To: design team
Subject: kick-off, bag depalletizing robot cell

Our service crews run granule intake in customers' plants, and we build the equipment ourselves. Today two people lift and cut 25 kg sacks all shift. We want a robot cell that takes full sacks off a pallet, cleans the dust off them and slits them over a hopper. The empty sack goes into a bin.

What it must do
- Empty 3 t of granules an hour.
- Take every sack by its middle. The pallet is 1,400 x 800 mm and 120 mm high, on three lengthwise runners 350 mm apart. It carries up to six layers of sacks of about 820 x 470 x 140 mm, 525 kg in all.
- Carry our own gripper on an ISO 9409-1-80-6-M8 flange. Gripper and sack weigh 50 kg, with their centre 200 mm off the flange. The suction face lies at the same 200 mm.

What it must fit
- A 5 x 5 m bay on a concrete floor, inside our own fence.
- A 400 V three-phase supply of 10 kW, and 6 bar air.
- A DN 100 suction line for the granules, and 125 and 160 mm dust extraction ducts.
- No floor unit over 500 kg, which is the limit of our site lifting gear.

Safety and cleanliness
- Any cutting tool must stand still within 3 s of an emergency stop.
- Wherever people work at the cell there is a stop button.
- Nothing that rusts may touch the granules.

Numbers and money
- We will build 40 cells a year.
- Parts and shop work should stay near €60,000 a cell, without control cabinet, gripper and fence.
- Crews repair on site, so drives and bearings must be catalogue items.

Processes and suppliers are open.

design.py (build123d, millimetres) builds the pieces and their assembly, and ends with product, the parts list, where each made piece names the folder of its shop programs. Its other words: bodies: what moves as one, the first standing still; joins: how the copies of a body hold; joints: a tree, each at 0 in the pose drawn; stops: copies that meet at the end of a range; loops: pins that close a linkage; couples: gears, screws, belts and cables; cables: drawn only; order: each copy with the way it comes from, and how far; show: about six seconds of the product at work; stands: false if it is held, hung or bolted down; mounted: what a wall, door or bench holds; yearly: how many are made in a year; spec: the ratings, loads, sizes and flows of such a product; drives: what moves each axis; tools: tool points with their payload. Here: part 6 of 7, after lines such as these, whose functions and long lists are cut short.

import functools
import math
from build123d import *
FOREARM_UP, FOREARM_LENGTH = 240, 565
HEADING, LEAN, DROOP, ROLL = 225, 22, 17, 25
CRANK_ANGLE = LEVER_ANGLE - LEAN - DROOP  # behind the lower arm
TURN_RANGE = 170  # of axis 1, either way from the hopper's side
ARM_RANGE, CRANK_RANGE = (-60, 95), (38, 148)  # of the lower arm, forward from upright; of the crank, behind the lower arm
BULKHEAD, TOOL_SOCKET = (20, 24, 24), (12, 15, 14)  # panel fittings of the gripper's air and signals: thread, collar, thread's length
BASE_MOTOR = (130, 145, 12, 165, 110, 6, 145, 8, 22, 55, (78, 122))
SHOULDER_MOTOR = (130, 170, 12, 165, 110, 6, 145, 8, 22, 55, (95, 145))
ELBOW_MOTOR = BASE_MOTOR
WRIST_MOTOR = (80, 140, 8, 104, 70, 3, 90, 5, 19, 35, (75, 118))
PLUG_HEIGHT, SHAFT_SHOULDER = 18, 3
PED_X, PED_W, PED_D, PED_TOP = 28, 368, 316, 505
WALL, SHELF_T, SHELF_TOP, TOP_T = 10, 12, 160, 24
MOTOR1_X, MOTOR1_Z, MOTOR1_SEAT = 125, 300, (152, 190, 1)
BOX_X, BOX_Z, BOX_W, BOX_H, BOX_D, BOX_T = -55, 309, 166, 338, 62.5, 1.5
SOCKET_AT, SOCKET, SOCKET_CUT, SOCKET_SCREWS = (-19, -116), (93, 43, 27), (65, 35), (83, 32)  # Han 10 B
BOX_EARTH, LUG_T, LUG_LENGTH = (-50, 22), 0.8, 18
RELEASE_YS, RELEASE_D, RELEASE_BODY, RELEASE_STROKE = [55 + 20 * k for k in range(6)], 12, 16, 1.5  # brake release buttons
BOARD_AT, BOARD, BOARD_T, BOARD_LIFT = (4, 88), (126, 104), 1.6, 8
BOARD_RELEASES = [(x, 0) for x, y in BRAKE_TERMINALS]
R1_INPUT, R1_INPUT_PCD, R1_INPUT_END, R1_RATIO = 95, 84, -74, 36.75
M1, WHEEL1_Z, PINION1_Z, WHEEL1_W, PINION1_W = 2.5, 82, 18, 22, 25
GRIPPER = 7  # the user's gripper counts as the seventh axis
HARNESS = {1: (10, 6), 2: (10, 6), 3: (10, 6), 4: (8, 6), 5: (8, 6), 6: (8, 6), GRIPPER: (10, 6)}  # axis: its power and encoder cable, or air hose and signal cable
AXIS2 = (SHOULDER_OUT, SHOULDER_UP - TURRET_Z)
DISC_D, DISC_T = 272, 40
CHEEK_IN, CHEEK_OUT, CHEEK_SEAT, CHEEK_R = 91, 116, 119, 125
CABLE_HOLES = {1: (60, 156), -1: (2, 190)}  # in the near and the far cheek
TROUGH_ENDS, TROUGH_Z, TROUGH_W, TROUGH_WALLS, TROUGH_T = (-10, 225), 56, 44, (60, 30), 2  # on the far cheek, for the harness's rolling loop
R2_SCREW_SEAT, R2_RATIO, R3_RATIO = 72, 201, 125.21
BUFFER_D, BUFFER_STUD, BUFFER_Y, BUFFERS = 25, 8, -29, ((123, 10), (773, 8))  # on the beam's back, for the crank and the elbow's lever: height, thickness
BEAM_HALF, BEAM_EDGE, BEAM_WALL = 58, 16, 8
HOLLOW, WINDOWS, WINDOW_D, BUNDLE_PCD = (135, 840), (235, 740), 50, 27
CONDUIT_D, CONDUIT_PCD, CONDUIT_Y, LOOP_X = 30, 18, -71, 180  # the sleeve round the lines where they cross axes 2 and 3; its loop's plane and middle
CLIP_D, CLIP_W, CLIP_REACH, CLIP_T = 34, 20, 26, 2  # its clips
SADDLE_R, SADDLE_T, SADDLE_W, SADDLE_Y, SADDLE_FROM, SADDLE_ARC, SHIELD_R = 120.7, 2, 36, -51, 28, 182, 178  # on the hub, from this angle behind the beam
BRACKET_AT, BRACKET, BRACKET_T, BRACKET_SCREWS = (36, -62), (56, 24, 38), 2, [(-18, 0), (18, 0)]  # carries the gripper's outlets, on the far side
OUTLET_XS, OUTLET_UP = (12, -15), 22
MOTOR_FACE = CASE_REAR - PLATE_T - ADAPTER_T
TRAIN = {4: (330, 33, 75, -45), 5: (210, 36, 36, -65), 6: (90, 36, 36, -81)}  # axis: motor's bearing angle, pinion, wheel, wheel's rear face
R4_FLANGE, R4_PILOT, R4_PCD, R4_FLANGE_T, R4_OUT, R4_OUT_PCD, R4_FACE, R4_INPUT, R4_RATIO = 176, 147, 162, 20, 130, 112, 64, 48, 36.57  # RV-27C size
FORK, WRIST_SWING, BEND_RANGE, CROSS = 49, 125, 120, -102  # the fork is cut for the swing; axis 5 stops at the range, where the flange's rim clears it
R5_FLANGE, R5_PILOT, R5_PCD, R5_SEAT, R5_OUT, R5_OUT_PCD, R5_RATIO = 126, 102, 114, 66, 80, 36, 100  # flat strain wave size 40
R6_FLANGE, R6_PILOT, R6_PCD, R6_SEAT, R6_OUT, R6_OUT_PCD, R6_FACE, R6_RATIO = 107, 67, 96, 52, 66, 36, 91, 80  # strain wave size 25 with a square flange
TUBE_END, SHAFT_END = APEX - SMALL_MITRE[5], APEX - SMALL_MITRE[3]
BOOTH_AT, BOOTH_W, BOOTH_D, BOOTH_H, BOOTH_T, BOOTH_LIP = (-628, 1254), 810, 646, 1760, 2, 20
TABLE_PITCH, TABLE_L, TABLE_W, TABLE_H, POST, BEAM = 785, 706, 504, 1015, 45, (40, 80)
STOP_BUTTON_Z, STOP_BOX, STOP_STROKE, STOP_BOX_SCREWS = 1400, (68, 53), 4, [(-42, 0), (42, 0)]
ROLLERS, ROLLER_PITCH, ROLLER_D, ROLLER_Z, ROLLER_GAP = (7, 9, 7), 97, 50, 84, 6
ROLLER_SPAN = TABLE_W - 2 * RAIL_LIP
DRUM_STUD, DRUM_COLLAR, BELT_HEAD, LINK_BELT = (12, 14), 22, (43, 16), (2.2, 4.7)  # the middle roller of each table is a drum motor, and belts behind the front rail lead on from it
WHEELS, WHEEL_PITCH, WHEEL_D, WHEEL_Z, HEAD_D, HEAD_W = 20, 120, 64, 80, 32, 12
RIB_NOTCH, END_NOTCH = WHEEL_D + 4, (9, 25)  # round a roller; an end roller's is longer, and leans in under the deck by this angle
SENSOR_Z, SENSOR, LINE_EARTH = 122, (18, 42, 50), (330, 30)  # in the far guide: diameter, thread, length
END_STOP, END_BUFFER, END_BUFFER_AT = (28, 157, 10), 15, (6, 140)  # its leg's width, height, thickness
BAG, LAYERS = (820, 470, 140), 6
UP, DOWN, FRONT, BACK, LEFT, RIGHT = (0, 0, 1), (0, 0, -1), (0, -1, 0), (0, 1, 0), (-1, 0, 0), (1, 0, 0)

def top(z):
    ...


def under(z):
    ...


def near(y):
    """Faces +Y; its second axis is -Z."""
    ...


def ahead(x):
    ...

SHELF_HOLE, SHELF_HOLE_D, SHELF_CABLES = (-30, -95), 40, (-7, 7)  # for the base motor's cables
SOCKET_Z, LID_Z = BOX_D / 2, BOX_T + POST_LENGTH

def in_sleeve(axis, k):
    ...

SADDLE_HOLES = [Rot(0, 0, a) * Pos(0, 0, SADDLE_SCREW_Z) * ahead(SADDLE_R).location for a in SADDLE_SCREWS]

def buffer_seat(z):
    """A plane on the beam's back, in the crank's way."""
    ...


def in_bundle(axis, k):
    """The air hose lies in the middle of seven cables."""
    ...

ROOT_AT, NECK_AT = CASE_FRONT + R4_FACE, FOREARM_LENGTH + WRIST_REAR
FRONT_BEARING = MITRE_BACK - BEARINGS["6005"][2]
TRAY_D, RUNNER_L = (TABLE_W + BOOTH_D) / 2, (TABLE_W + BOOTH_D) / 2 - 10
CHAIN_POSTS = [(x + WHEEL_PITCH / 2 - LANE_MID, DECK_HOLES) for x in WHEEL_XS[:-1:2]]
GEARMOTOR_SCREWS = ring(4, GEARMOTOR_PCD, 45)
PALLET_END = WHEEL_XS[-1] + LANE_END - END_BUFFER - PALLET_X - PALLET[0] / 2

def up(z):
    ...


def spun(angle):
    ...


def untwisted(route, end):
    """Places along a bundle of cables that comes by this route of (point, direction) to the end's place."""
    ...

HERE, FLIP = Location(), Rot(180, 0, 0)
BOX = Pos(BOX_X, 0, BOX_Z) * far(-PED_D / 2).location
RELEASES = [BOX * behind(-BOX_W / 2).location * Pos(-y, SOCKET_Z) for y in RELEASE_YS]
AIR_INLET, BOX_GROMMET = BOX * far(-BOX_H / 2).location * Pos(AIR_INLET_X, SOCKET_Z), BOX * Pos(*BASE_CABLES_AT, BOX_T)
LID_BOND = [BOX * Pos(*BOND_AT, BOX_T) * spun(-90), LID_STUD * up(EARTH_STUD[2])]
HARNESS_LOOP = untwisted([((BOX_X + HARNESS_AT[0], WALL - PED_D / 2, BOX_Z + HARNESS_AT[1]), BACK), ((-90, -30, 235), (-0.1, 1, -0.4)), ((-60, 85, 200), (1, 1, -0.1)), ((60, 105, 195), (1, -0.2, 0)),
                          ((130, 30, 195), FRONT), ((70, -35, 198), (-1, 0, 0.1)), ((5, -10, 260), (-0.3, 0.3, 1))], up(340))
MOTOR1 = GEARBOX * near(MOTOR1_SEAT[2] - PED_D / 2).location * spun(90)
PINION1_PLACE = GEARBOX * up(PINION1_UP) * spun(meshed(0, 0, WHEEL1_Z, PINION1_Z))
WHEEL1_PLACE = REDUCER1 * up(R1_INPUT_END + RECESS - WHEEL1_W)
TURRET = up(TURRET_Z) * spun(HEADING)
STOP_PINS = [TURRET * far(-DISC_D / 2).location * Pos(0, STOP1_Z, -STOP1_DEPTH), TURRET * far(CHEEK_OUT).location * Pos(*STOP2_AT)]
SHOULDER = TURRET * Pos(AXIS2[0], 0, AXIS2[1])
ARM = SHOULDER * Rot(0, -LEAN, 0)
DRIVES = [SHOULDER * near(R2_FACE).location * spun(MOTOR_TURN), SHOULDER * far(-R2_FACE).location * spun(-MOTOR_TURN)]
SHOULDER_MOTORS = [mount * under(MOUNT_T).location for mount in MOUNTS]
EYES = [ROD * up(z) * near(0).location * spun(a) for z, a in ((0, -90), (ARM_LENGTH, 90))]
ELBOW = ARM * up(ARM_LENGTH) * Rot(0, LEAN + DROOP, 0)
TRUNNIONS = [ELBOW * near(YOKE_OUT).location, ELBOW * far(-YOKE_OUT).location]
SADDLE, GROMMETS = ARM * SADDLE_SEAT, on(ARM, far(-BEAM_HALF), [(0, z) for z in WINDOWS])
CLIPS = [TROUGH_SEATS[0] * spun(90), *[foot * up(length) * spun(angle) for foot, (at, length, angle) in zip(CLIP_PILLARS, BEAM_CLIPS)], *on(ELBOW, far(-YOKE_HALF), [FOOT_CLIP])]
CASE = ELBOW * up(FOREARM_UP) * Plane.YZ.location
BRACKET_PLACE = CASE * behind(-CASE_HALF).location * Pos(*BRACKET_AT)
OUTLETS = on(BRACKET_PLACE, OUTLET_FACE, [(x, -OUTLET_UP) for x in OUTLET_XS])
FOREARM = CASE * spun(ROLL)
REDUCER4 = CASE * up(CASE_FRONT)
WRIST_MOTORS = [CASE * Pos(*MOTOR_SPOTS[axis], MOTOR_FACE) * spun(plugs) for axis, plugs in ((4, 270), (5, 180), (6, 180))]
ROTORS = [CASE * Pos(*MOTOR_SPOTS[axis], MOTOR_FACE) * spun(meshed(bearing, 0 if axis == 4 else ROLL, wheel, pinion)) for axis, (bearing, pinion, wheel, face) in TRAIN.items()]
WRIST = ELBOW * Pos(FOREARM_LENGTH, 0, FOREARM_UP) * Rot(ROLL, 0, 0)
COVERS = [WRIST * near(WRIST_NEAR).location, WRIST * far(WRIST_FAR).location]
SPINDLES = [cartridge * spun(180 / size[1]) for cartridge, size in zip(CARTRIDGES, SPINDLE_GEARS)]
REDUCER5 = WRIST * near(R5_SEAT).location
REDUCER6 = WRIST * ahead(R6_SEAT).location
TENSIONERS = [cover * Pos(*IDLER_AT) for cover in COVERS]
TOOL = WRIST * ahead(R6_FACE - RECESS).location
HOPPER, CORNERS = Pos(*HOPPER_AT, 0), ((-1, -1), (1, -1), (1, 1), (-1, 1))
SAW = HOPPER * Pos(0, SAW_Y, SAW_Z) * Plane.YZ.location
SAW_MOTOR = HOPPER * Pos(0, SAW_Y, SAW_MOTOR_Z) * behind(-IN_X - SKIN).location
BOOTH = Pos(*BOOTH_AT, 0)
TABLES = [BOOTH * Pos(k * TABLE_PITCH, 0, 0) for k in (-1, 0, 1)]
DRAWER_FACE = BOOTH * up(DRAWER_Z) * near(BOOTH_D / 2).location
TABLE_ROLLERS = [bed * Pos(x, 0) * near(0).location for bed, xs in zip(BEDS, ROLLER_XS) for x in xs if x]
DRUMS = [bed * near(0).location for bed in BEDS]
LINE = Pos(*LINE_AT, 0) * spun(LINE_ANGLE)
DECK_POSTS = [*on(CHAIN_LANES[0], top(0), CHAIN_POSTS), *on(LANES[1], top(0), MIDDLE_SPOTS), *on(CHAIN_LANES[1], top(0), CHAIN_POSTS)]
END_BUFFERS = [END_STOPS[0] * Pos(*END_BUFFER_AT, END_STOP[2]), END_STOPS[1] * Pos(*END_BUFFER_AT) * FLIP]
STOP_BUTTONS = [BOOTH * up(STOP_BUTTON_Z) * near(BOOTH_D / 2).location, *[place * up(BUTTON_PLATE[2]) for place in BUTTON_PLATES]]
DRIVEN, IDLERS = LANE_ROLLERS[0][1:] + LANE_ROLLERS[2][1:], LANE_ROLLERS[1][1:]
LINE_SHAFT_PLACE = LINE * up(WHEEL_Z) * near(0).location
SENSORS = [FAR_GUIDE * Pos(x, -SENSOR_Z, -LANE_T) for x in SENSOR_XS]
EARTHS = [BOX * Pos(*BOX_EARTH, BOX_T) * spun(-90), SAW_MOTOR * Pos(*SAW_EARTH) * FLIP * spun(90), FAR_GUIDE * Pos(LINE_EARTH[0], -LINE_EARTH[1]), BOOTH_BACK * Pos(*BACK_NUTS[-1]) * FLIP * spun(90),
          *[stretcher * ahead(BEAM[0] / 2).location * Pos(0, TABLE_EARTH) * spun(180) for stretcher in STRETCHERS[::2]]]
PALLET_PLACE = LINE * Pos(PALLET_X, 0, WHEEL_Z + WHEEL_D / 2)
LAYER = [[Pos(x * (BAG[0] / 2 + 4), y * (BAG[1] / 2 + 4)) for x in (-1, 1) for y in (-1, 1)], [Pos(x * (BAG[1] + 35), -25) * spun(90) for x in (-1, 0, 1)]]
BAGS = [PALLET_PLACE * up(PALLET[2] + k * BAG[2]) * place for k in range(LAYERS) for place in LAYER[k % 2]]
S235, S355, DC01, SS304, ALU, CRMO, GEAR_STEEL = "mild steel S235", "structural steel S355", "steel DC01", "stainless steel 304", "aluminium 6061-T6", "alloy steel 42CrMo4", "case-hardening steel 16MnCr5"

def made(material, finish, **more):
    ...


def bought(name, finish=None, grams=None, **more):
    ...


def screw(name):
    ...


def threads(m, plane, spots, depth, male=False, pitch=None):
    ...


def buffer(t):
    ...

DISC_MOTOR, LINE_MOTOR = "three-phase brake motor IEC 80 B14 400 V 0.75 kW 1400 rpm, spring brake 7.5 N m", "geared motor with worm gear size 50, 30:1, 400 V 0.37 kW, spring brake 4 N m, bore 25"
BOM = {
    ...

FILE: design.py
    "Line bearing screw": (6, screw("ISO7380 M8x25")), "Line bearing nut": (6, bought("ISO7040 M8")), "Gearmotor screw": (4, screw("ISO7380 M8x16")),
    "Pallet sensor": (len(SENSORS), bought("diffuse photoelectric sensor M18 x 1, 24 V PNP, 100 mm", "nickel", 45, threads=threads(SENSOR[0], top(SENSOR[1]), [(0, 0)], SENSOR[1], True))),
    "Sensor nut": (len(SENSORS), bought("lock nut M18 x 1", "nickel", 7, threads=threads(SENSOR[0], top(4), [(0, 0)], 4))),
    "Gearmotor": (1, bought(LINE_MOTOR, "#2a58eb paint", 11000, threads=threads(8, under(0), GEARMOTOR_SCREWS, 16))), "Gearmotor output": (1, bought(LINE_MOTOR, "steel", 1100)),
    "Chain": (2, bought("roller chain 05B-1, 586 links", "blackened steel", 850)), "Deck post": (len(DECK_POSTS), made(S235, "#b6f220 paint")), "Deck rib": (4, made(S235, "#b6f220 paint")),
    "Chain guard": (2, made(S235, "#b6f220 paint")), "Deck": (2, made(S235, "#f4f4f4 paint")), "Middle deck": (1, made(S235, "#f4f4f4 paint")), "Deck screw": (len(DECK_POSTS), screw("ISO7380 M6x12")),
    "End stop": (2, made(S235, "#b6f220 paint")), "End buffer": (2, buffer(END_BUFFER)),
    "Pallet": (1, bought("plastic pallet 1400 x 800", "#1c55b8 plastic", 18000, material="HDPE")),
    "Bag": (len(BAGS), bought("woven sack with 25 kg of granules", "#e9edf0 plastic", 25000, material="PP", prop=True)),
}


def each(*names):
    """All copies of these pieces; a name with a number stands for itself."""
    return [copy for name in names for copy in ([f"{name}-{k + 1}" for k in range(BOM[name][0])] if name in BOM else [name])]


def share(k, of, *names):
    """The k-th of so many equal shares of these pieces' copies."""
    return [copy for name in names for copy in each(name)[k * BOM[name][0] // of:(k + 1) * BOM[name][0] // of]]


def way(place, sign=1):
    return [round(sign * v, 6) for v in Plane(place).z_dir]


def spot(place, *point):
    return [round(v, 3) for v in (place * Pos(*point)).position]


# ================================================================ what moves as one
def rod_joint(k):
    return share(k, 2, "Rod pin", "Rod bearing inner", "Pin washer", "Pin screw")


def spindle_screws(k):
    return [f"Hub screw-{k + 3}", f"Hub screw-{k + 7}"]


def spindle_set(k, gear):
    return [f"Spindle-{k + 1}", gear, f"Wrist pulley-{k + 1}", *share(k, 3, "Spindle bearing inner"), *share(k, 4, "Small key"), *spindle_screws(k)]


WRIST_NAMES, RELEASE_NAMES = ("Roll", "Bend", "Twist"), [f"release {k + 1}" for k in range(len(RELEASES))]
BUTTON_NAMES = ["booth stop", "loading stop", "hopper stop"]
DRIVEN_NAMES, IDLER_NAMES = [f"driven roller {k + 1}" for k in range(len(DRIVEN))], [f"idler {k + 1}" for k in range(len(IDLERS))]
TABLE_NAMES, DRUM_NAMES = [f"table roller {k + 1}" for k in range(len(TABLE_ROLLERS))], ["outfeed drum", "booth drum", "infeed drum"]
BODIES = {
    "frame": ["Floor plate-1"],
    "base rotor": each("Base rotor", "Bevel input"),
    "base pinion": each("Bevel output", "Base pinion", "End washer-1", "Base pinion screw"),
    "base wheel": each("Base reducer input", "Base wheel", "Wheel screw"),
    "turret": each("Turret", "Base reducer output", "Turret screw", "Cable sleeve", "Harness clamp-1", "Stop pin", "Stop sleeve", "Shoulder reducer case", "Motor mount", "Mount seal", "Motor seal", "Mount screw",
                   "Shoulder motor", "Elbow motor", "Shoulder motor screw", "Mount cover", "Mount cover screw",
                   "Turret O-ring", "Breather", "Cable trough", "Trough screw", "Conduit clip-1") + each("Grease nipple")[:2] + each("Grease plug")[:2],
    "shoulder rotor": each("Shoulder rotor", "Shoulder reducer input-1"),
    "elbow rotor": each("Elbow rotor", "Shoulder reducer input-2"),
    "lower arm": each("Lower arm", "Thread insert", "Crank buffer", "Lever buffer", "Grommet", "Elbow bearing outer", "Saddle", "Crank shield", "Saddle screw", "Short pillar", "Long pillar",
                      "Conduit clip-2", "Conduit clip-3", "Clip screw-1", "Clip screw-2") + share(0, 2, "Shoulder reducer output", "Output screw"),
    "crank": ["Crank-1", *share(1, 2, "Shoulder reducer output", "Output screw"), *rod_joint(0)],
    "rod": each("Rod tube", "Rod eye", "Rod bearing outer"),
    "elbow": each("Yoke", "Trunnion", "Trunnion screw", "Elbow bearing inner", "Seal ring", "Shim", "Dowel", "Gear case", "Foot screw", "Motor plate", "Plate screw", "Motor adapter", "Lip seal", "Wrist motor shield", "Wrist motor",
                  "Wrist motor screw", "Roll reducer case", "Cowl", "Cowl screw", "Plate dowel", "Grease nipple-3", "Grease plug-3",
                  "Outlet bracket", "Bracket screw", "Air bulkhead-2", "Bulkhead nut-2", "Tool socket", "Tool socket nut", "Conduit clip-4", "Clip screw-3") + rod_joint(1),
    **{f"{name.lower()} rotor": [f"Wrist rotor-{k + 1}", f"{name} pinion-1", f"End washer-{k + 2}", f"{name} pinion screw-1"] for k, name in enumerate(WRIST_NAMES)},
    "roll input": each("Roll reducer input", "Roll wheel", "Roll circlip", "Rear bearing outer", "Wave spring"),
    "forearm": each("Forearm tube", "Roll reducer output", "Forearm root", "Root screw", "Forearm neck", "Neck screw", "Front bearing outer", "Wrist housing", "Cartridge", "Spindle bearing outer", "Wrist belt",
                    "Wrist cover", "Cover screw", "Bend reducer case", "Bend reducer screw", "Tilt bearing inner", "Eccentric", "Tensioner bearing inner", "Tensioner screw", "Wrist dowel-1", "Grease plug-4", "Grease plug-5"),
    "bend tensioner": ["Tensioner bearing outer-1"],
    "twist tensioner": ["Tensioner bearing outer-2"],
    "bend tube": each("Bend tube", "Bend wheel", "Tube key", "Rear bearing inner", "Front bearing inner", "Shaft bearing outer", "Tube mitre", "Hub screw-1", "Tube circlip"),
    "twist shaft": each("Twist shaft", "Twist wheel", "Shaft bearing inner", "Twist mitre-1", "Hub screw-2", "Shaft circlip") + share(3, 4, "Small key"),
    "bend spindle": spindle_set(0, "Bend mitre-1"),
    "twist spindle": spindle_set(1, "Twist mitre-2"),
    "centre spindle": spindle_set(2, "Twist mitre-3"),
    "bend input": each("Bend reducer input", "Wrist pulley-4", "Hub screw-10"),
    "hand": each("Tilt body", "Bend reducer output", "Tilt screw", "Tilt bearing outer", "Twist reducer case", "Twist reducer screw", "Wrist dowel-2", "Grease plug-6", "Grease plug-7"),
    "twist input": each("Twist reducer input", "Twist mitre-4", "Hub screw-6"),
    "flange": each("Tool flange", "Twist reducer output", "Tool flange screw", "Wrist dowel-3"),
    "disc": each("Disc shaft", "Disc hub", "Inner clamp", "Blade", "Outer clamp", "Blade screw", "Disc bearing ring", "Pot bearing inner", "Disc pulley") + each("Set screw")[:3] + each("Collar screw")[:2],
    "disc rotor": each("Disc rotor", "Motor pulley", "Set screw-4"),
    "line shaft": each("Line shaft", "Line key", "Drive roller", "Roller pin", "Line bearing ring", "Gearmotor output") + each("Collar screw")[2:],
    "pallet": each("Pallet", "Bag"),
    "drawer": each("Dust tray", "Drawer front", "Drawer handle", "Handle screw"),
    **{body: [copy] for bodies, piece in ((DRIVEN_NAMES, "Driven roller"), (IDLER_NAMES, "Idler roller"), (TABLE_NAMES, "Table roller"), (DRUM_NAMES, "Drum shell"), (RELEASE_NAMES, "Release cap"),
                                           (BUTTON_NAMES, "Emergency stop cap"))
       for body, copy in zip(bodies, each(piece))},
}


def hinge(name, parent, place, limits=None, moves=None, **more):
    return {"name": name, "type": "hinge", "on": parent, "moves": moves or name, "at": spot(place, 0, 0, 0), "axis": way(place), **({"range": limits} if limits else {}), **more}


def slide(name, place, travel, **more):
    return {"name": name, "type": "slide", "on": "frame", "moves": name, "at": spot(place, 0, 0, 0), "axis": way(place), "range": [0, travel], **more}


ACROSS = near(0).location
J1_RANGE, J2_RANGE, J3_RANGE = [360 - HEADING + s * TURN_RANGE for s in (-1, 1)], [LEAN + a for a in ARM_RANGE], [CRANK_ANGLE - a for a in CRANK_RANGE[::-1]]

JOINTS = [
    # The ranges of J2 and J3 hang together, as on every parallelogram arm: the controller keeps the crank 38 to 148 degrees behind the lower arm, so J2 reaches its rear end only with the crank moved back too
    hinge("J1", "frame", TURRET, J1_RANGE, "turret"),
    hinge("J2", "turret", SHOULDER * ACROSS, J2_RANGE, "lower arm"),
    hinge("J3", "lower arm", ELBOW * ACROSS, J3_RANGE, "elbow"),
    hinge("J4", "elbow", CASE * up(ROOT_AT), [-360 - ROLL, 360 - ROLL], "forearm"),
    hinge("J5", "forearm", WRIST * ACROSS, [-BEND_RANGE, BEND_RANGE], "hand"),
    hinge("J6", "hand", TOOL, [-360, 360], "flange"),
    hinge("crank", "turret", SHOULDER * ACROSS), hinge("rod", "crank", EYES[0]),
    hinge("base wheel", "frame", WHEEL1_PLACE), hinge("base pinion", "frame", PINION1_PLACE), hinge("base rotor", "frame", MOTOR1),
    hinge("shoulder rotor", "turret", DRIVES[0]), hinge("elbow rotor", "turret", DRIVES[1] * FLIP),
    hinge("roll input", "elbow", REDUCER4), *[hinge(f"{name.lower()} rotor", "elbow", rotor) for name, rotor in zip(WRIST_NAMES, ROTORS)],
    hinge("bend tube", "forearm", FOREARM * up(FRONT_BEARING)), hinge("bend spindle", "forearm", SPINDLES[0]), hinge("bend input", "forearm", REDUCER5),
    hinge("twist shaft", "forearm", FOREARM * up(TUBE_END)), hinge("twist spindle", "forearm", SPINDLES[1]), hinge("centre spindle", "hand", SPINDLES[2]), hinge("twist input", "hand", REDUCER6),
    hinge("bend tensioner", "forearm", TENSIONERS[0]), hinge("twist tensioner", "forearm", TENSIONERS[1]),
    hinge("disc", "frame", SAW), hinge("disc rotor", "frame", SAW_MOTOR * FLIP), hinge("line shaft", "frame", LINE_SHAFT_PLACE),
    *[hinge(name, "frame", Pos(place.position) * Rot(LINE_SHAFT_PLACE.orientation)) for name, place in zip(DRIVEN_NAMES + IDLER_NAMES, DRIVEN + IDLERS)],
    *[hinge(name, "frame", place) for name, place in zip(TABLE_NAMES + DRUM_NAMES, TABLE_ROLLERS + DRUMS)],
    *[slide(name, place * FLIP, RELEASE_STROKE, holds_by="hand") for name, place in zip(RELEASE_NAMES, RELEASES)],
    *[slide(name, place * up(STOP_BOX[1]) * FLIP, STOP_STROKE, holds_by=share(k, 3, "Emergency stop", "Emergency stop cap")) for k, (name, place) in enumerate(zip(BUTTON_NAMES, STOP_BUTTONS))],
    slide("drawer", DRAWER_FACE, TRAY_D, lifts_off=True, comes_out=True),
    slide("pallet", PALLET_PLACE * ahead(0).location, PALLET_END, lifts_off=True, comes_out=True),
]
STOPS = [
    *[{"joint": "J1", "at": end, "between": ["Stop sleeve-1", "Stop plate-1"]} for end in J1_RANGE],
    *[{"joint": "J2", "at": end, "between": ["Lower arm-1", "Stop sleeve-2"]} for end in J2_RANGE],
    *[{"joint": "J3", "at": end, "between": pair} for end, pair in zip(J3_RANGE, (["Yoke-1", "Lever buffer-1"], ["Crank-1", "Crank buffer-1"]))],
    {"joint": "drawer", "at": 0, "between": ["Drawer front-1", "Booth back-1"]},
    {"joint": "pallet", "at": PALLET_END, "between": ["Pallet-1", "End buffer-1"]},
]


def couple(follows, drive, ratio, follower, driver, **more):
    return {"follows": follows, "drive": drive, **({"ratio": ratio} if ratio else {}), "between": [follower, driver], **more}


def of_table(k, items):
    """A table's part of what there is one, or two, of for each plain roller."""
    start, count = sum(ROLLERS[:k]) - k, len(items) // len(TABLE_ROLLERS)
    return items[count * start:count * (start + ROLLERS[k] - 1)]


def table_couples(k):
    """Belts lead from a table's drum motor to both its ends."""
    names, belts, drum = of_table(k, TABLE_NAMES), of_table(k, each("Link belt")), ROLLERS[k] // 2
    names.insert(drum, DRUM_NAMES[k])
    pairs = [(j, j + 1) for j in range(drum)[::-1]] + [(j + 1, j) for j in range(drum, ROLLERS[k] - 1)]
    return [couple(names[a], names[b], None, *BODIES[names[a]], *BODIES[names[b]], belt=belts[min(a, b)]) for a, b in pairs]


COUPLES = [
    couple("base wheel", "J1", -R1_RATIO, "Base reducer input-1", "Base reducer output-1", unit=True),
    couple("base pinion", "base wheel", -WHEEL1_Z / PINION1_Z, "Base pinion-1", "Base wheel-1"),
    couple("base rotor", "base pinion", 1, "Bevel input-1", "Bevel output-1", unit=True),
    couple("shoulder rotor", "J2", R2_RATIO, "Shoulder reducer input-1", "Shoulder reducer output-1", unit=True),
    couple("elbow rotor", "crank", R3_RATIO, "Shoulder reducer input-2", "Shoulder reducer output-2", unit=True),
    couple("roll input", "J4", -R4_RATIO, "Roll reducer input-1", "Roll reducer output-1", unit=True),
    couple("roll rotor", "roll input", -TRAIN[4][2] / TRAIN[4][1], "Roll pinion-1", "Roll wheel-1"),
    couple("bend input", "J5", -R5_RATIO, "Bend reducer input-1", "Bend reducer output-1", unit=True),
    couple("bend spindle", "bend input", None, "Wrist pulley-1", "Wrist pulley-4", belt="Wrist belt-1"),
    couple("bend tensioner", "bend input", None, "Tensioner bearing outer-1", "Wrist pulley-4", belt="Wrist belt-1", crossed=True),
    couple("bend tube", "bend spindle", 1, "Tube mitre-1", "Bend mitre-1"),
    couple("bend rotor", "bend tube", -TRAIN[5][2] / TRAIN[5][1], "Bend pinion-1", "Bend wheel-1"),
    couple("twist input", "J6", -R6_RATIO, "Twist reducer input-1", "Twist reducer output-1", unit=True),
    couple("centre spindle", "twist input", -1, "Twist mitre-3", "Twist mitre-4"),
    couple("twist spindle", "centre spindle", None, "Wrist pulley-2", "Wrist pulley-3", belt="Wrist belt-2"),
    couple("twist tensioner", "twist spindle", None, "Tensioner bearing outer-2", "Wrist pulley-2", belt="Wrist belt-2", crossed=True),
    couple("twist shaft", "twist spindle", 1, "Twist mitre-1", "Twist mitre-2"),
    couple("twist rotor", "twist shaft", -TRAIN[6][2] / TRAIN[6][1], "Twist pinion-1", "Twist wheel-1"),
    couple("disc rotor", "disc", None, "Motor pulley-1", "Disc pulley-1", belt="Disc belt-1"),
    *[couple(name, "line shaft", None, copy, f"Drive roller-{1 + 2 * (k // (WHEELS - 1))}", belt=f"Chain-{1 + k // (WHEELS - 1)}") for k, (name, copy) in enumerate(zip(DRIVEN_NAMES, each("Driven roller")))],
    *[link for k in range(3) for link in table_couples(k)],
    couple("pallet", "driven roller 12", None, "Pallet-1", "Driven roller-12", friction=True),
]


# ================================================================ joins
def joined(kind, first, *others):
    return [[first, other, kind] for other in each(*others)]


def paired(kind, firsts, seconds):
    return [[a, b, kind] for a, b in zip(firsts, seconds)]


def table_welds(k):
    """Each of a table's two sides has two posts; the cross beams lie at both its ends."""
    posts, welds = share(k, 3, "Table post"), []
    for side in (0, 1):
        for beam in (f"Top beam-{2 * k + side + 1}", f"Stretcher-{2 * k + side + 1}"):
            welds += joined("weld", beam, *posts[2 * side:2 * side + 2])
        for beam in share(2 * k + side, 6, "Cross beam"):
            welds += joined("weld", beam, posts[2 * side + 1], posts[2 - 2 * side])
    return welds


def bag_rests():
    names, below, rests = iter(each("Bag")), [("Pallet-1", HERE)], []
    for k in range(LAYERS):
        layer = [(next(names), place) for place in LAYER[k % 2]]
        rests += [[name, base, "rests"] for name, place in layer for base, at in below if k == 0 or abs(place.position.X - at.position.X) < BAG[1]]
        below = layer
    return rests


WALLS, RIM_SIDES = each("Front wall", "Back wall", "Side wall", "Hatch wall"), each("Outer rim side", "Rim side")
LANE_POSTS = [each("Deck post")[:len(CHAIN_POSTS)], each("Deck post")[len(CHAIN_POSTS):-len(CHAIN_POSTS)], each("Deck post")[-len(CHAIN_POSTS):]]
# Welds are MAG fillets on steel and TIG seams on stainless steel, with 309L filler where the two meet.
# Every screw in the arm, the disc and the conveyor that has no lock nut is set with medium threadlocker; the gear case's plate, adapters and screws, the base reducer's screws, the cable sleeve and all plugs go on with sealant.
# Gears and pulleys slide onto keys, and set screws, circlips or end screws hold them. Rod pins are pressed, and a screw draws each against its collar.
JOINS = [
    *joined("weld", "Floor plate-1", "Plinth face", "Plinth side"), *joined("weld", "Shelf-1", "Plinth face", "Plinth side", *WALLS), *joined("weld", "Top plate-1", *WALLS),
    *joined("weld", "Front wall-1", *WALLS[2:]), *joined("weld", "Back wall-1", *WALLS[2:]), *joined("press", "Connector box-1", "Clinch nut"), *joined("press", "Shelf-1", "Shelf grommet-1"),
    *joined("weld", "Sump floor-1", *WALLS), *joined("press", "Sump floor-1", "Sleeve seal"), *joined("press", "Front wall-1", "Shelf grommet-2", "Harness clamp-2", "Gearbox dowel"),
    *joined("press", "Nose flange-1", "Nose seal"), *joined("weld", "Box lid-1", "Earth stud"), *joined("weld", "Saddle-1", "Crank shield"),
    *joined("press", "Turret-1", "Stop pin"), *paired("press", each("Stop pin"), each("Stop sleeve")), *joined("press", "Gear case-1", "Plate dowel"),
    *paired("press", each("Forearm neck", "Bend reducer output", "Twist reducer output"), each("Wrist dowel")), *paired("press", each("Eccentric"), each("Tensioner bearing inner")),
    *joined("glue", "Box lid-1", "Lid gasket"), *joined("press", "Cable sleeve-1", "Turret", "Harness clamp-1"), *joined("press", "Lower arm-1", "Elbow bearing outer"), *joined("snap", "Lower arm-1", "Grommet"),
    *joined("weld", "Rod tube-1", "Rod eye"), *paired("press", each("Rod pin"), ["Crank-1", "Yoke-1"]), *paired("press", each("Rod eye"), each("Rod bearing outer")),
    *joined("press", "Yoke-1", "Dowel"), *paired("press", each("Motor adapter"), each("Lip seal")),
    *joined("snap", "Roll reducer input-1", "Roll circlip"), *joined("weld", "Forearm tube-1", "Forearm root", "Forearm neck"), *joined("press", "Forearm neck-1", "Front bearing outer"),
    *[join for body in ("bend tube", "twist shaft", "bend spindle", "twist spindle", "centre spindle")
      for join in joined("press", BODIES[body][0], *[copy for copy in BODIES[body] if " bearing " in copy or " key-" in copy])],
    *[join for k in range(3) for join in joined("press", f"Cartridge-{k + 1}", *share(k, 3, "Spindle bearing outer"))],
    *joined("press", "Tilt body-1", "Tilt bearing outer"),
    *[join for rim, legs in (("Rim end-1", (1, 2)), ("Rim end-2", (3, 4)), ("Outer rim side-1", (2, 3)), ("Rim side-1", (1, 4))) for join in joined("weld", rim, *[f"Hopper leg-{k}" for k in legs])],
    *[join for end in each("Rim end") for join in joined("weld", end, *RIM_SIDES)], *[join for end in each("End slope") for join in joined("weld", end, "Side slope")],
    *paired("weld", each("Side slope", "End slope"), [*RIM_SIDES, "Rim end-2", "Rim end-1"]), *joined("weld", "Duct-1", "Side slope", "End slope", "Duct flange", "Duct partition"), *joined("glue", "Duct lid-1", "Duct gasket"),
    *joined("weld", "Air tube-1", "Suction pipe", "Duct partition"), *joined("weld", "Disc motor plate-1", "Rim side", "Hopper leg-4", "Motor gusset"), *joined("weld", "Side slope-2", "Motor gusset"),
    *joined("press", "Bearing pot-1", "Disc seal-1", "Pot bearing outer"), *joined("press", "Disc seal plate-1", "Disc seal-2"), *paired("weld", each("Stop post", "Rim side"), each("Button plate")), *joined("weld", "Stop post-1", "Post foot"),
    *paired("weld", each("Table post", "Hopper leg", "Booth front", "Booth front", "Booth back", "Booth back"), each("Anchor lug")),
    *[join for runner in each("Runner") for join in joined("weld", runner, *share(1, 3, "Stretcher"))], *joined("press", "Booth back-1", "Panel nut"),
    *joined("press", "Line shaft-1", "Line key", "Roller pin"), *paired("press", each("Drive roller"), each("Roller pin")),
    *joined("weld", "Near channel-1", *LANE_POSTS[0], "Deck rib-1", "Chain guard-1", "End stop-1"), *joined("weld", "Middle channel-1", *LANE_POSTS[1], "Deck rib-2", "Deck rib-3"),
    *joined("weld", "Far channel-1", *LANE_POSTS[2], "Deck rib-4", "Chain guard-2", "End stop-2"),
    *[join for k, beam in enumerate(each("Top beam")) for join in joined("crimp", beam, *share(k, 6, "Rivet nut"))],
    *[join for wall in each("Booth front", "Booth back") for join in joined("weld", wall, "Door wall", "Hood")], *joined("weld", "Hood-1", "Door wall", "Top spigot"), *joined("weld", "Booth front-1", "Side spigot"),
    *[join for k in range(3) for join in table_welds(k)], *bag_rests(),
]


# ================================================================ order of assembly
def put(copies, toward=None, travel=100):
    """The copies come in from that way: a vector, or a place's +Z."""
    names = each(*([copies] if isinstance(copies, str) else copies))
    if toward is None:
        return {"put": names}
    return {"put": names, "from": way(toward) if isinstance(toward, Location) else list(toward), "travel": travel}


def group(name, *steps):
    return {"group": name, "steps": list(steps)}


def wound(*copies):
    """A chain is closed by its link, the disc's elastic belt is stretched on, and a wrist belt is hooked over its rear pulley while it is slack."""
    return {"put": each(*copies), "in_place": "wound"}


def opened(copies):
    return {"put": each(copies), "in_place": "opened"}


def facing(place, axis):
    """A place whose +Z is this one's X or Y."""
    return place * (ahead(0) if axis == "x" else near(0)).location


def bearing(k, name):
    return [f"{name} bearing inner-{k}", f"{name} bearing outer-{k}"]


AHEAD, ASTERN = CASE, CASE * FLIP


def pedestal_steps():
    return [
        put("Floor plate"), put("Plinth face", UP), put("Plinth side", UP, 150), put("Shelf", UP), put(WALLS[:2], UP), put(WALLS[2:], UP, 350), put("Sump floor", UP), put("Top plate", UP),
        put("Shelf grommet-1", UP, 40), put("Harness clamp-2", BACK, 30), put("Sleeve seal", UP),
        {"put": each("Nose O-ring"), "path": [[0, 0, -60], [300, 0, 0]]},
        group("bevel drive", put(["Bevel gearbox", "Bevel input", "Bevel output"]), group("nose", put("Nose flange"), put("Nose seal", UP, 20)), put("@nose", UP, 70),
              put("Base pinion", UP, 40), put("End washer-1", UP, 20), put("Base pinion screw", UP, 30)),
        {"put": ["@bevel drive"], "path": [[0, 3, 0], [0, 0, -54], [0, 42, 0], [300, 0, 0]]}, put("Gearbox dowel", FRONT, 30), put("Gearbox screw", FRONT, 30), put("Nose screw", DOWN, 30),
        put(["Base motor", "Base rotor"], FRONT), put("Base motor screw", FRONT, 180), put("Hatch", RIGHT), put("Hatch screw", RIGHT, 30), put("Filler plug-1", UP, 30), put(["Filler plug-2", "Grease nipple-4"], LEFT, 30),
        group("box", put("Connector box"), put("Clinch nut", RIGHT, 15), put(["Power socket", "Signal socket"], LEFT, 40), put("Socket screw", LEFT, 30),
              put(["Release button", "Release cap"], LEFT, 30), put("Release nut", RIGHT, 25), put("Air bulkhead-1", DOWN, 30), put("Bulkhead nut-1", UP, 30)),
        put("@box", FRONT), put("Shelf grommet-2", FRONT), put(["Lid pillar", "Board pillar"], FRONT), put("Brake board", FRONT), put("Board screw", FRONT), put(["Earth lug-1", "Earth lug-8"], FRONT), put("Box earth screw", FRONT),
        group("lid", put("Box lid"), put("Earth stud", BACK, 20), put("Lid gasket", BACK, 20), put("Earth lug-9", BACK, 20), put("Earth nut", BACK, 20)),
        put("@lid", FRONT), put("Lid washer", FRONT, 20), put("Lid screw", FRONT, 30),
        group("base", put("Base flange"), put("Dust ring", UP), put("Ring screw", UP, 40), put("Case O-ring", UP, 60),
              put(["Base reducer case", "Base reducer output", "Base reducer input"], UP, 160), put("Base reducer screw", DOWN),
              group("turret", put("Turret"), put("Cable sleeve", DOWN, 60), put("Harness clamp-1", UP, 40), put("Stop pin-1", STOP_PINS[0], 40), put("Stop sleeve-1", STOP_PINS[0], 30), put("Stop pin-2", STOP_PINS[1] * FLIP, 70),
                    put("Turret O-ring", DOWN, 170), put("Breather", UP, 30), put("Cable trough", facing(TURRET, "x"), 300), put("Conduit clip-1", UP, 60), put("Trough screw", facing(TURRET, "y"), 30)),
              put("@turret", UP, 200), put("Turret screw", DOWN, 130), put("Base wheel", DOWN, 60), put("Wheel screw", DOWN, 50)),
        put("Flange O-ring", UP, 20), put("@base", UP, 150), put("Flange screw", UP, 50), put("Stop plate", BACK), put("Stop screw", BACK),
    ]


def shoulder_steps(k, name):
    out = DRIVES[k]
    return [
        put(share(k, 2, "Shoulder reducer case", "Shoulder reducer output", "Shoulder reducer input"), out, 130), put(share(k, 2, "Output screw"), out, 140),
        group(f"mount {k + 1}", put(f"Motor mount-{k + 1}"), put(f"Mount seal-{k + 1}", out * FLIP, 20), put([f"Grease nipple-{k + 1}", f"Grease plug-{k + 1}"], out, 70)),
        put(f"@mount {k + 1}", out, 40), put(share(k, 2, "Mount screw"), out, 110),
        put(f"Motor seal-{k + 1}", out, 80), put([f"{name} motor", f"{name} rotor"], out, 130), put(share(k, 2, "Shoulder motor screw"), out, 200),
        put(f"Mount cover-{k + 1}", out, 140), put(share(k, 2, "Mount cover screw"), out, 30),
    ]


def pin_steps(k):
    return [put(f"Rod pin-{k + 1}", EYES[k], 40), put(f"Pin washer-{2 * k + 2}", EYES[k] * FLIP, 20), put(f"Pin screw-{2 * k + 2}", EYES[k] * FLIP, 25)]


def cartridge_steps(k, gear):
    out, back = SPINDLES[k], SPINDLES[k] * FLIP
    return group(f"cartridge {k + 1}", put(f"Cartridge-{k + 1}"), put(bearing(2 * k + 1, "Spindle"), back, 20), put(bearing(2 * k + 2, "Spindle"), out, 20), put(f"Spindle-{k + 1}", out, 90),
                 put(share(k, 4, "Small key"), facing(out, "x"), 8), put(gear, back, 30), put(f"Wrist pulley-{k + 1}", out, 30), put(spindle_screws(k), facing(out, "x") * FLIP, 25))


def wrist_steps():
    return [
        put("Wrist dowel-1", AHEAD, 20), put("Wrist housing", AHEAD, 60), put("Neck screw", AHEAD, 260), put(each("Grease plug")[3:5], WRIST * FLIP, 20),
        group("tilt", put("Tilt body"), put(bearing(1, "Tilt"), COVERS[1], 20), put(each("Grease plug")[5:], WRIST * FLIP, 20)), put("@tilt", AHEAD, 130),
        group("bend reducer", put(["Bend reducer case", "Bend reducer output", "Bend reducer input"]), put("Wrist dowel-2", COVERS[1], 20)),
        put("@bend reducer", COVERS[0], 60), put("Bend reducer screw", COVERS[0], 50), put("Tilt screw", COVERS[1], 140),
        put("Wrist pulley-4", COVERS[0], 30), put("Hub screw-10", facing(REDUCER5, "x") * FLIP, 25),
        *[step for k, gear in enumerate(("Bend mitre-1", "Twist mitre-2", "Twist mitre-3")) for step in (cartridge_steps(k, gear), put(f"@cartridge {k + 1}", SPINDLES[k], 90))],
        wound("Wrist belt"),
        *[step for k in (0, 1) for step in (group(f"tensioner {k + 1}", put(f"Eccentric-{k + 1}"), put(bearing(k + 1, "Tensioner"), COVERS[k], 20)), put(f"@tensioner {k + 1}", COVERS[k], 30),
                                            put(f"Tensioner screw-{k + 1}", COVERS[k], 35), put(f"Wrist cover-{k + 1}", COVERS[k], 40), put(share(k, 2, "Cover screw"), COVERS[k], 45))],
        group("twist reducer", put(["Twist reducer case", "Twist reducer output", "Twist reducer input"]), put("Twist mitre-4", ASTERN, 25), put("Hub screw-6", facing(REDUCER6, "x") * FLIP, 15)),
        put("@twist reducer", AHEAD, 70), put("Twist reducer screw", AHEAD, 60), put("Wrist dowel-3", AHEAD, 20), put("Tool flange", AHEAD, 20), put("Tool flange screw", AHEAD, 35),
    ]


def upper_arm_steps():
    side = facing(FOREARM, "x")
    return [
        put("Yoke"), *pin_steps(1), put("Dowel", ELBOW, 25), put("Gear case", ELBOW, 30), put("Foot screw", ELBOW, 50), put(["Outlet bracket", "Grease plug-3"], BRACKET_PLACE, 20),
        put("Bracket screw", BRACKET_PLACE, 50), put(["Air bulkhead-2", "Tool socket"], AHEAD, 30), put(["Bulkhead nut-2", "Tool socket nut"], ASTERN, 30),
        put("Conduit clip-4", BRACKET_PLACE, 20), put("Clip screw-3", BRACKET_PLACE, 40),
        group("roll reducer", put(["Roll reducer case", "Roll reducer output", "Roll reducer input"]), put("Roll wheel", ASTERN, 30), put("Roll circlip", ASTERN, 15)),
        put("@roll reducer", AHEAD, 70), put("Cowl", AHEAD, 80), put("Cowl screw", AHEAD, 100),
        group("forearm", put("Forearm root"), put("Forearm tube", AHEAD, 20), put("Forearm neck", AHEAD, 20)), put("@forearm", AHEAD, 30), put("Root screw", AHEAD, 400),
        group("shafts", put("Bend tube"), put(bearing(1, "Front"), AHEAD, 55), put("Tube key-2", side, 10), put("Tube mitre", AHEAD, 45), put("Hub screw-1", side * FLIP, 20),
              group("inner shaft", put("Twist shaft"), put(bearing(2, "Shaft"), AHEAD, 30), put("Small key-8", side, 10), put("Twist mitre-1", AHEAD, 25), put("Hub screw-2", side * FLIP, 20)),
              put("@inner shaft", AHEAD, 560), put(bearing(1, "Shaft"), ASTERN, 30)),
        put("@shafts", AHEAD, 540), put("Wave spring", ASTERN, 55), put(bearing(1, "Rear"), ASTERN, 55),
        {"put": ["Tube key-1"], "path": [[3.2 * v for v in way(side)], [45 * v for v in way(ASTERN)]]}, put("Small key-7", side, 10),
        put("Bend wheel", ASTERN, 50), opened("Tube circlip"), put("Twist wheel", ASTERN, 30), opened("Shaft circlip"),
        put("Plate dowel", ASTERN, 20), put("Motor plate", ASTERN, 30), put(["Plate screw", "Grease nipple-3"], ASTERN, 35),
        *[step for k, name in enumerate(WRIST_NAMES) for step in (
            group(f"{name.lower()} motor", put(f"Motor adapter-{k + 1}"), put(f"Lip seal-{k + 1}", AHEAD, 20), put(share(k, 3, "Wrist motor shield", "Wrist motor", "Wrist rotor"), ASTERN, 50),
                  put(f"{name} pinion", AHEAD, 50), put(f"End washer-{k + 2}", AHEAD, 15), put(f"{name} pinion screw", AHEAD, 85)),
            put(f"@{name.lower()} motor", ASTERN, 260), put(share(k, 3, "Wrist motor screw"), ASTERN, 190))],
        *wrist_steps(),
    ]


def arm_steps():
    return [
        group("lower arm", put("Lower arm"), put("Thread insert", DRIVES[0], 80), put("Grommet", DRIVES[1], 25), *[put(name, ARM * buffer_seat(z).location, 20) for name, (z, t) in zip(("Crank buffer", "Lever buffer"), BUFFERS)],
              *[put(part, TRUNNIONS[k], 30) for k in (0, 1) for part in (bearing(k + 1, "Elbow"), f"Seal ring-{k + 1}")],
              group("saddle", put("Saddle"), put("Crank shield", DRIVES[1], 40)), put("@saddle", DRIVES[1], 60), *[put(f"Saddle screw-{k + 1}", SADDLE * hole, 20) for k, hole in enumerate(SADDLE_HOLES)],
              put(["Short pillar", "Long pillar"], DRIVES[1], 20), put(each("Conduit clip")[1:3], DRIVES[1], 20), put(each("Clip screw")[:2], DRIVES[1], 40)),
        put("@lower arm", ARM, 300), {"put": ["Stop sleeve-2"], "path": [[36 * v for v in way(STOP_PINS[1])], [150 * v for v in way(TURRET * Rot(0, -75, 0))]]}, *shoulder_steps(0, "Shoulder"),
        group("crank", put("Crank"), *pin_steps(0)), {"put": ["@crank"], "path": [[travel * v for v in way(ARM * Rot(0, -angle, 0))] for travel, angle in ((100, 112), (300, 38))]},
        *shoulder_steps(1, "Elbow"),
        group("upper arm", *upper_arm_steps()), put("@upper arm", ARM, 200),
        *[step for k in (0, 1) for step in (put(f"Shim-{k + 1}", TRUNNIONS[k], 50), put(f"Trunnion-{k + 1}", TRUNNIONS[k], 70), put(share(k, 2, "Trunnion screw"), TRUNNIONS[k], 30))],
        group("rod", put("Rod tube"), put("Rod eye-1", ARM * FLIP, 20), put("Rod eye-2", ARM, 20), put(bearing(1, "Rod") + bearing(2, "Rod"), DRIVES[0], 40)),
        {"put": ["@rod"], "path": [[32 * v for v in way(DRIVES[0])], [200 * v for v in way(ARM * Rot(0, -50, 0))]]},
        put(["Pin washer-1", "Pin washer-3"], DRIVES[0], 15), put(["Pin screw-1", "Pin screw-3"], DRIVES[0], 25),
    ]


def hopper_steps():
    return [
        group("hopper", put("Duct"), group("probe", put("Air tube"), put("Duct partition", FRONT, 40), put("Suction pipe", FRONT, 260)), put("@probe", FRONT, 720), put("Duct flange", BACK),
              put("End slope", UP, 300), put("Side slope", UP, 300), put(RIM_SIDES, UP), put("Rim end", UP, 350),
              *[put(f"Hopper leg-{k + 1}", (x, y, 0)) for k, (x, y) in enumerate(CORNERS)], put("Motor gusset", LEFT, 250), put(["Disc motor plate", "Button plate-2"], LEFT), put(share(3, 5, "Anchor lug"), BACK)),
        put("@hopper", UP, 200), group("duct lid", put("Duct lid"), put("Duct gasket", FRONT, 20)), put("@duct lid", BACK), put("Duct lid screw", BACK, 30), put(share(2, 3, "Emergency stop", "Emergency stop cap"), LEFT, 30), put(share(1, 2, "Button screw"), LEFT, 70),
        group("pot", put("Bearing pot"), put("Disc seal-1", RIGHT, 40), put(bearing(1, "Pot"), RIGHT, 30)), put("@pot", LEFT, 60), put("Pot screw", RIGHT, 30),
        put(["Disc bearing housing", "Disc bearing ring"], LEFT), group("seal plate", put("Disc seal plate"), put("Disc seal-2", LEFT, 20)), put("@seal plate", RIGHT, 60), put("Disc bearing screw", RIGHT, 55), put("Disc bearing washer", LEFT, 30), put("Disc bearing nut", LEFT, 30),
        group("disc", put("Disc hub"), put("Inner clamp", RIGHT, 30), put("Blade", RIGHT, 30), put("Outer clamp", RIGHT, 30), put("Blade screw", LEFT, 50)),
        put("@disc", UP, 500), put("Disc shaft", RIGHT, 1080), put(each("Collar screw")[:2], UP, 30), put("Set screw-1", BACK, 30), put("Set screw-2", FRONT, 30),
        put("Earth lug-2", RIGHT, 20), put("Earth screw-1", RIGHT, 20),
        {"put": each("Disc motor", "Disc rotor"), "path": [[42, 0, 0], [0, 0, -300], [-350, 0, 0]]}, put("Disc motor screw", LEFT, 30), put(["Disc pulley", "Motor pulley"], LEFT, 40), put(["Set screw-3", "Set screw-4"], FRONT, 50),
        wound("Disc belt"), put("Belt guard", LEFT, 80), put("Guard screw", LEFT, 30),
    ]


def bed_steps(k):
    """The rollers are screwed to the back rail, and the belts go over their free ends before the front rail shuts them in."""
    front, back = (["Rail-1", "Rail-2"], each("Booth rail"), ["Rail-3", "Rail-4"])[k]
    rollers, axles, screws, belts = (of_table(k, each(name)) for name in ("Table roller", "Table axle", "Table axle screw", "Link belt"))
    return group(f"bed {k + 1}", put(back), put(rollers + axles + share(k, 3, "Drum shell", "Drum stator"), FRONT, 30), put([*screws[::2], f"Drum nut-{2 * k + 1}"], BACK, 50),
                 put(belts[::2], FRONT, 50), put(belts[1::2], FRONT, 50), put(front, FRONT, 30), put([*screws[1::2], f"Drum nut-{2 * k + 2}"], FRONT, 50))


def frame_steps(k):
    return [
        group(f"table {k + 1}", put(f"Table post-{4 * k + 1}"), put([f"Top beam-{2 * k + 1}", f"Stretcher-{2 * k + 1}"], RIGHT), put(f"Table post-{4 * k + 2}", RIGHT), put(share(k, 3, "Cross beam"), FRONT),
              put(share(2 * k + 1, 6, "Table post"), FRONT), put([f"Top beam-{2 * k + 2}", f"Stretcher-{2 * k + 2}"], FRONT), put(share(k, 5, "Anchor lug"), BACK)),
        put(f"@table {k + 1}", UP, 200), put(share(k, 3, "Rivet nut"), UP, 30), put(f"Earth lug-{k + 5}", BACK, 20), put(f"Earth screw-{k + 4}", BACK, 20),
    ]


def table_steps(k):
    return [*frame_steps(k), bed_steps(k), put(f"@bed {k + 1}", UP), *[{"put": share(2 * k + side, 6, "Rail screw"), "path": [[0, 0, 21], [0, y, 0]]} for side, y in enumerate((-60, 60))]]


def booth_steps():
    return [
        *frame_steps(1), put("Runner", UP),
        group("booth", put("Booth back"), put("Panel nut", FRONT, 20), put("Door wall", FRONT), put("Booth front", FRONT), put(share(4, 5, "Anchor lug"), BACK), put("Hood", UP), put("Top spigot", UP), put("Side spigot", FRONT),
              put("Air knife", DOWN, 1600), put("Knife screw", BACK, 30), put("Hose fitting", BACK, 30),
              *[step for k, outward in enumerate((RIGHT, LEFT)) for step in (put(f"Curtain-{k + 1}", DOWN, 1750), put(f"Curtain bar-{k + 1}", DOWN, 1750), put(share(k, 2, "Curtain screw"), outward, 30))]),
        put("@booth", UP, 1200), bed_steps(1), put("@bed 2", RIGHT, 900), {"put": share(1, 3, "Rail screw"), "path": [[0, 0, 21], [700, 0, 0]]},
        put(["Service panel", "Emergency stop-1", "Emergency stop cap-1"], BACK, 30), put("Panel screw", BACK, 70),
        group("drawer", put("Dust tray"), put("Drawer front", BACK, 20), put("Drawer handle", BACK, 20), put("Handle screw", FRONT, 30)), put("@drawer", BACK, 600),
        put("Earth lug-4", BACK, 20), put("Earth screw-3", BACK, 20), *table_steps(0), *table_steps(2),
    ]


def conveyor_steps():
    out, back, screws = LINE_SHAFT_PLACE, LINE_SHAFT_PLACE * FLIP, each("Lane axle screw")
    near_lane, others = screws[:2 * (WHEELS - 1)], screws[2 * (WHEELS - 1):]
    last = [f"{name}-{k * (WHEELS - 1)}" for name in ("Driven roller", "Driven axle") for k in (1, 2)]
    between = [copy for copy in each("Driven roller", "Driven axle", "Idler roller", "Idler axle") if copy not in last]
    return [
        put(["Near channel", "Middle channel", "Far channel"], UP, 200), put(["Deck rib", "Chain guard", "Deck post"], UP, 130), put("End stop", facing(LINE, "x"), 30), put("End buffer", END_BUFFERS[0], 20),
        *[step for k, side in enumerate((out, back, back)) for step in (put(share(k, 3, "Line bearing housing", "Line bearing ring"), side, 40),
                                                                       put(share(k, 3, "Line bearing screw"), side * FLIP, 35), put(share(k, 3, "Line bearing nut"), side, 25))],
        put(["Gearmotor", "Gearmotor output"], out), {"put": each("Gearmotor screw"), "path": [[17 * v for v in way(back)], [0, 0, 130]]},
        put("Pallet sensor", out, 20), put("Sensor nut", out, 60), put("Earth lug-3", out, 20), put("Earth screw-2", out, 20), put("Drive roller", LINE * Rot(0, END_NOTCH[1], 0), 130),
        group("line shaft", put("Line shaft"), put("Line key", facing(out, "x"), 10)), put("@line shaft", out, 1000), put(each("Roller pin") + each("Collar screw")[2:], UP, 80),
        put(last, LINE * Rot(0, -END_NOTCH[1], 0), 130), put(between, UP, 130), put(near_lane[::2] + others[1::2], back, 40), put(near_lane[1::2] + others[::2], out, 40),
        wound("Chain"), put(["Deck", "Middle deck"], UP), put("Deck screw", UP, 30), put("Guide strip", UP, 40), put(share(0, 2, "Strip screw"), out, 40), put(share(1, 2, "Strip screw"), back, 40),
        group("stop post", put("Post foot"), put("Stop post", UP), put("Button plate-1", UP)), put("@stop post", UP, 200),
        put(share(1, 3, "Emergency stop", "Emergency stop cap"), UP, 30), put(share(0, 2, "Button screw"), UP, 70),
        put("Pallet", UP, 200), *[put(copy, UP, 200) for copy in each("Bag")],
    ]


# ================================================================ cables
def lead(body, place, point, toward):
    return [body, spot(place, *point), [round(v, 4) for v in (Rot(place.orientation) * Pos(Vector(toward).normalized())).position]]


def cable(d, *through, finish="black rubber"):
    return {"d": d, "finish": finish, "through": list(through)}


def plug(body, motor, size, k):
    return lead(body, motor, (size[0] / 2 + PLUG_HEIGHT, 0, -size[10][k]), (-1, 0, 0))


def from_socket(axis, k):
    """The back of the power (k = 0) or signal socket, or of the air port."""
    if (axis, k) == (GRIPPER, 0):
        return lead("frame", AIR_INLET, (0, 0, -BULKHEAD[2]), DOWN)
    return lead("frame", BOX, (14 - BOX_W / 2, SOCKET_AT[k] + 8 * (axis - 4), SOCKET_Z + 10), RIGHT)


def to_turret(axis, k):
    x, y = in_sleeve(axis, k)
    loop = [lead("frame", place * spun((HEADING - 360) * j / (len(HARNESS_LOOP) + 1)), (x, y, 0), UP) for j, place in enumerate(HARNESS_LOOP)]
    return [from_socket(axis, k), lead("frame", HARNESS_LOOP[0], (x, y, -20), UP), *loop, *[lead("turret", TURRET, (x, y, DISC_T + z), UP) for z in (-20, 10)]]


def base_cable(k):
    shelf, tip = (PED_X + SHELF_HOLE[0] + SHELF_CABLES[k], SHELF_HOLE[1]), plug("frame", MOTOR1, BASE_MOTOR, k)
    return cable(HARNESS[1][k], from_socket(1, k), *[lead("frame", BOX_GROMMET, (SHELF_CABLES[k], 0, z), DOWN) for z in (3, -30)],
                 *[lead("frame", HERE, (*shelf, SHELF_TOP + z), DOWN) for z in (6, -32)], lead("frame", HERE, (PED_X + SHELF_CABLES[k], -PED_D / 2 + 5, 90), FRONT),
                 lead("frame", HERE, (MOTOR1_X - 45, tip[1][1] + 5, 105), (1, -0.3, 0.3)), lead("frame", HERE, (MOTOR1_X, tip[1][1], 170), UP), tip)


def shoulder_cable(axis, k):
    s = 1 if axis == 2 else -1
    x, z = CABLE_HOLES[s]
    return cable(HARNESS[axis][k], *to_turret(axis, k), lead("turret", TURRET, (x + 12 * k - 5, s * (CHEEK_IN - 5), z), (0, s, 0)), lead("turret", TURRET, (x + 12 * k - 5, s * (CHEEK_SEAT + 40), z), (0, s, 0)),
                 plug("turret", SHOULDER_MOTORS[axis - 2], (SHOULDER_MOTOR, ELBOW_MOTOR)[axis - 2], k))


def through_clip(body, clip, sign):
    return [lead(body, clip, (CLIP_REACH, sign * y, CLIP_D / 2), (0, sign, 0)) for y in (-CLIP_W / 2, CLIP_W / 2)]


def shoulder_conduit():
    """From its clip in the trough it rolls in a U under the hub, and winds on the saddle up to the clip on the beam. Axis 2's whole range winds on 370, and the U moves half as far."""
    wound_r, floor = SADDLE_R + SADDLE_T + CONDUIT_D / 2, TROUGH_Z + TROUGH_T + CONDUIT_D / 2
    r = (AXIS2[1] - wound_r - floor) / 2
    return [*through_clip("turret", CLIPS[0], -1), lead("turret", TURRET, (LOOP_X, CONDUIT_Y, floor), RIGHT), lead("turret", TURRET, (LOOP_X + r, CONDUIT_Y, floor + r), UP),
            *[lead("lower arm", ARM * Rot(0, -a, 0), (0, CONDUIT_Y, wound_r), RIGHT) for a in (180 - LEAN, 120, 85, 50)], *through_clip("lower arm", CLIPS[1], -1)]


def elbow_conduit():
    """It passes over the elbow's axis, so that it bends and is not pulled."""
    return [*through_clip("lower arm", CLIPS[2], -1), *through_clip("elbow", CLIPS[3], 1)]


def backward(route):
    return [[body, point, [0 - v for v in toward]] for body, point, toward in route[::-1]]


def bundled(route, grommet, axis, k):
    """One line's points along a route that leads into this grommet; in a conduit the lines lie close."""
    x, y = (v * CONDUIT_PCD / BUNDLE_PCD for v in in_bundle(axis, k))
    places = untwisted([(point, toward) for body, point, toward in route], grommet * FLIP)
    return [lead(body, place, (x, -y, 0), UP) for (body, point, toward), place in zip(route, places)]

def wrist_cable(axis, k):
    """It is gripped in the turret's floor and by the four clips, and flexes only inside the two conduits."""
    (a, b), (low, high) = in_bundle(axis, k), WINDOWS
    arch = [lead("turret", TURRET, (-16, -36, 150), (-0.4, -1, 0)), lead("turret", TURRET, (-38, CONDUIT_Y, 108), DOWN)]
    in_beam = [lead("lower arm", ARM, (a, y, z), toward) for y, z, toward in ((-BEAM_HALF - 2, low + b, BACK), (15 - BEAM_HALF, low + b, BACK), (10 - b, low + 70, UP),
                                                                              (10 + b, high - 70, UP), (15 - BEAM_HALF, high + b, FRONT), (-BEAM_HALF - 2, high + b, FRONT))]
    over_elbow = backward([*elbow_conduit(), lead("elbow", ELBOW, (-75, -165, 175), (-1, -0.2, 0))])
    if axis == GRIPPER:
        end = [lead("elbow", ELBOW, (-135, -150, FOREARM_UP - BRACKET_AT[0] - OUTLET_XS[k] - 10), (0, 1, 0.5)), lead("elbow", OUTLETS[k], (0, 0, -(BULKHEAD, TOOL_SOCKET)[k][2]), UP)]
    else:
        end = [*([lead("elbow", ELBOW, (MOTOR_FACE - WRIST_MOTOR[10][k], -30, 105), BACK)] if axis == 4 else []), plug("elbow", WRIST_MOTORS[axis - 4], WRIST_MOTOR, k)]
    return cable(HARNESS[axis][k], *to_turret(axis, k), *bundled(arch + shoulder_conduit(), GROMMETS[0], axis, k), *in_beam, *backward(bundled(over_elbow, GROMMETS[1], axis, k)), *end)


def board_lead(socket, k, terminal):
    """From the back of the power socket (0) or the signal socket (1) to a terminal of the brake board."""
    x, y = BOARD_AT[0] + terminal[0], BOARD_AT[1] + terminal[1]
    return cable(3.5, lead("frame", BOX, (14 - BOX_W / 2, SOCKET_AT[socket] + 28 - 6 * k, SOCKET_Z + 11), RIGHT), lead("frame", BOX, (x, min(y - 20, 25), SOCKET_Z + 16), BACK),
                 lead("frame", BOX, (x, y, BOX_T + BOARD_LIFT + BOARD_T), DOWN), finish="grey plastic")


def release_lead(k, pole):
    x, y = BOARD_AT[0] + BOARD_RELEASES[k][0] + 1.25 * pole, BOARD_AT[1] + BOARD_RELEASES[k][1]
    return cable(1.5, lead("frame", RELEASES[k], (0, 2.5 * pole, -RELEASE_BODY), DOWN), lead("frame", BOX, (x, y, BOX_T + BOARD_LIFT + BOARD_T), DOWN), finish="red plastic" if pole < 0 else "grey plastic")


def floor_lead(d, start, *onward):
    """A cable from a floor unit to the floor duct that leads to the cabinet."""
    return cable(d, start, *[lead("frame", HERE, point, toward) for point, toward in onward])


def earth_lead(k, *onward):
    return cable(4, lead("frame", EARTHS[k], (LUG_LENGTH, 0, 2.6), RIGHT), *onward, finish="#8fbf10 plastic")


def lid_lead():
    """Long enough to lay the lid aside."""
    ends = [lead("frame", lug, (LUG_LENGTH, 0, 2.6), toward) for lug, toward in zip(LID_BOND, (RIGHT, LEFT))]
    loop = [((32, -50, 22), (0, -1, 0.5)), ((20, -125, 54), FRONT), ((44, -155, 56), RIGHT), ((68, -125, 56), BACK)]
    return cable(4, ends[0], *[lead("frame", BOX, *point) for point in loop], ends[1], finish="#8fbf10 plastic")


def button_lead(k, *onward):
    return cable(6, lead("frame", STOP_BUTTONS[k], (STOP_BOX[0] / 2, 0, 25), RIGHT), *onward)


def drum_lead(k):
    """Out of the hollow stud, and down behind a post."""
    z = TABLE_H + ROLLER_Z
    route = [((60, 275, z), RIGHT), ((200, 290, z - 10), RIGHT), ((318, 298, z - 150), DOWN), ((318, 298, 3), DOWN)]
    return cable(5, lead("frame", DRUMS[k], (0, 0, ROLLER_SPAN / 2 + DRUM_STUD[1]), UP), *[lead("frame", TABLES[k], *point) for point in route])


def down_booth(x, z):
    """Down the booth's back, beside the service panel and the drawer."""
    return [lead("frame", BOOTH, (x, BOOTH_D / 2 + 12, height), DOWN) for height in (z, 5)]
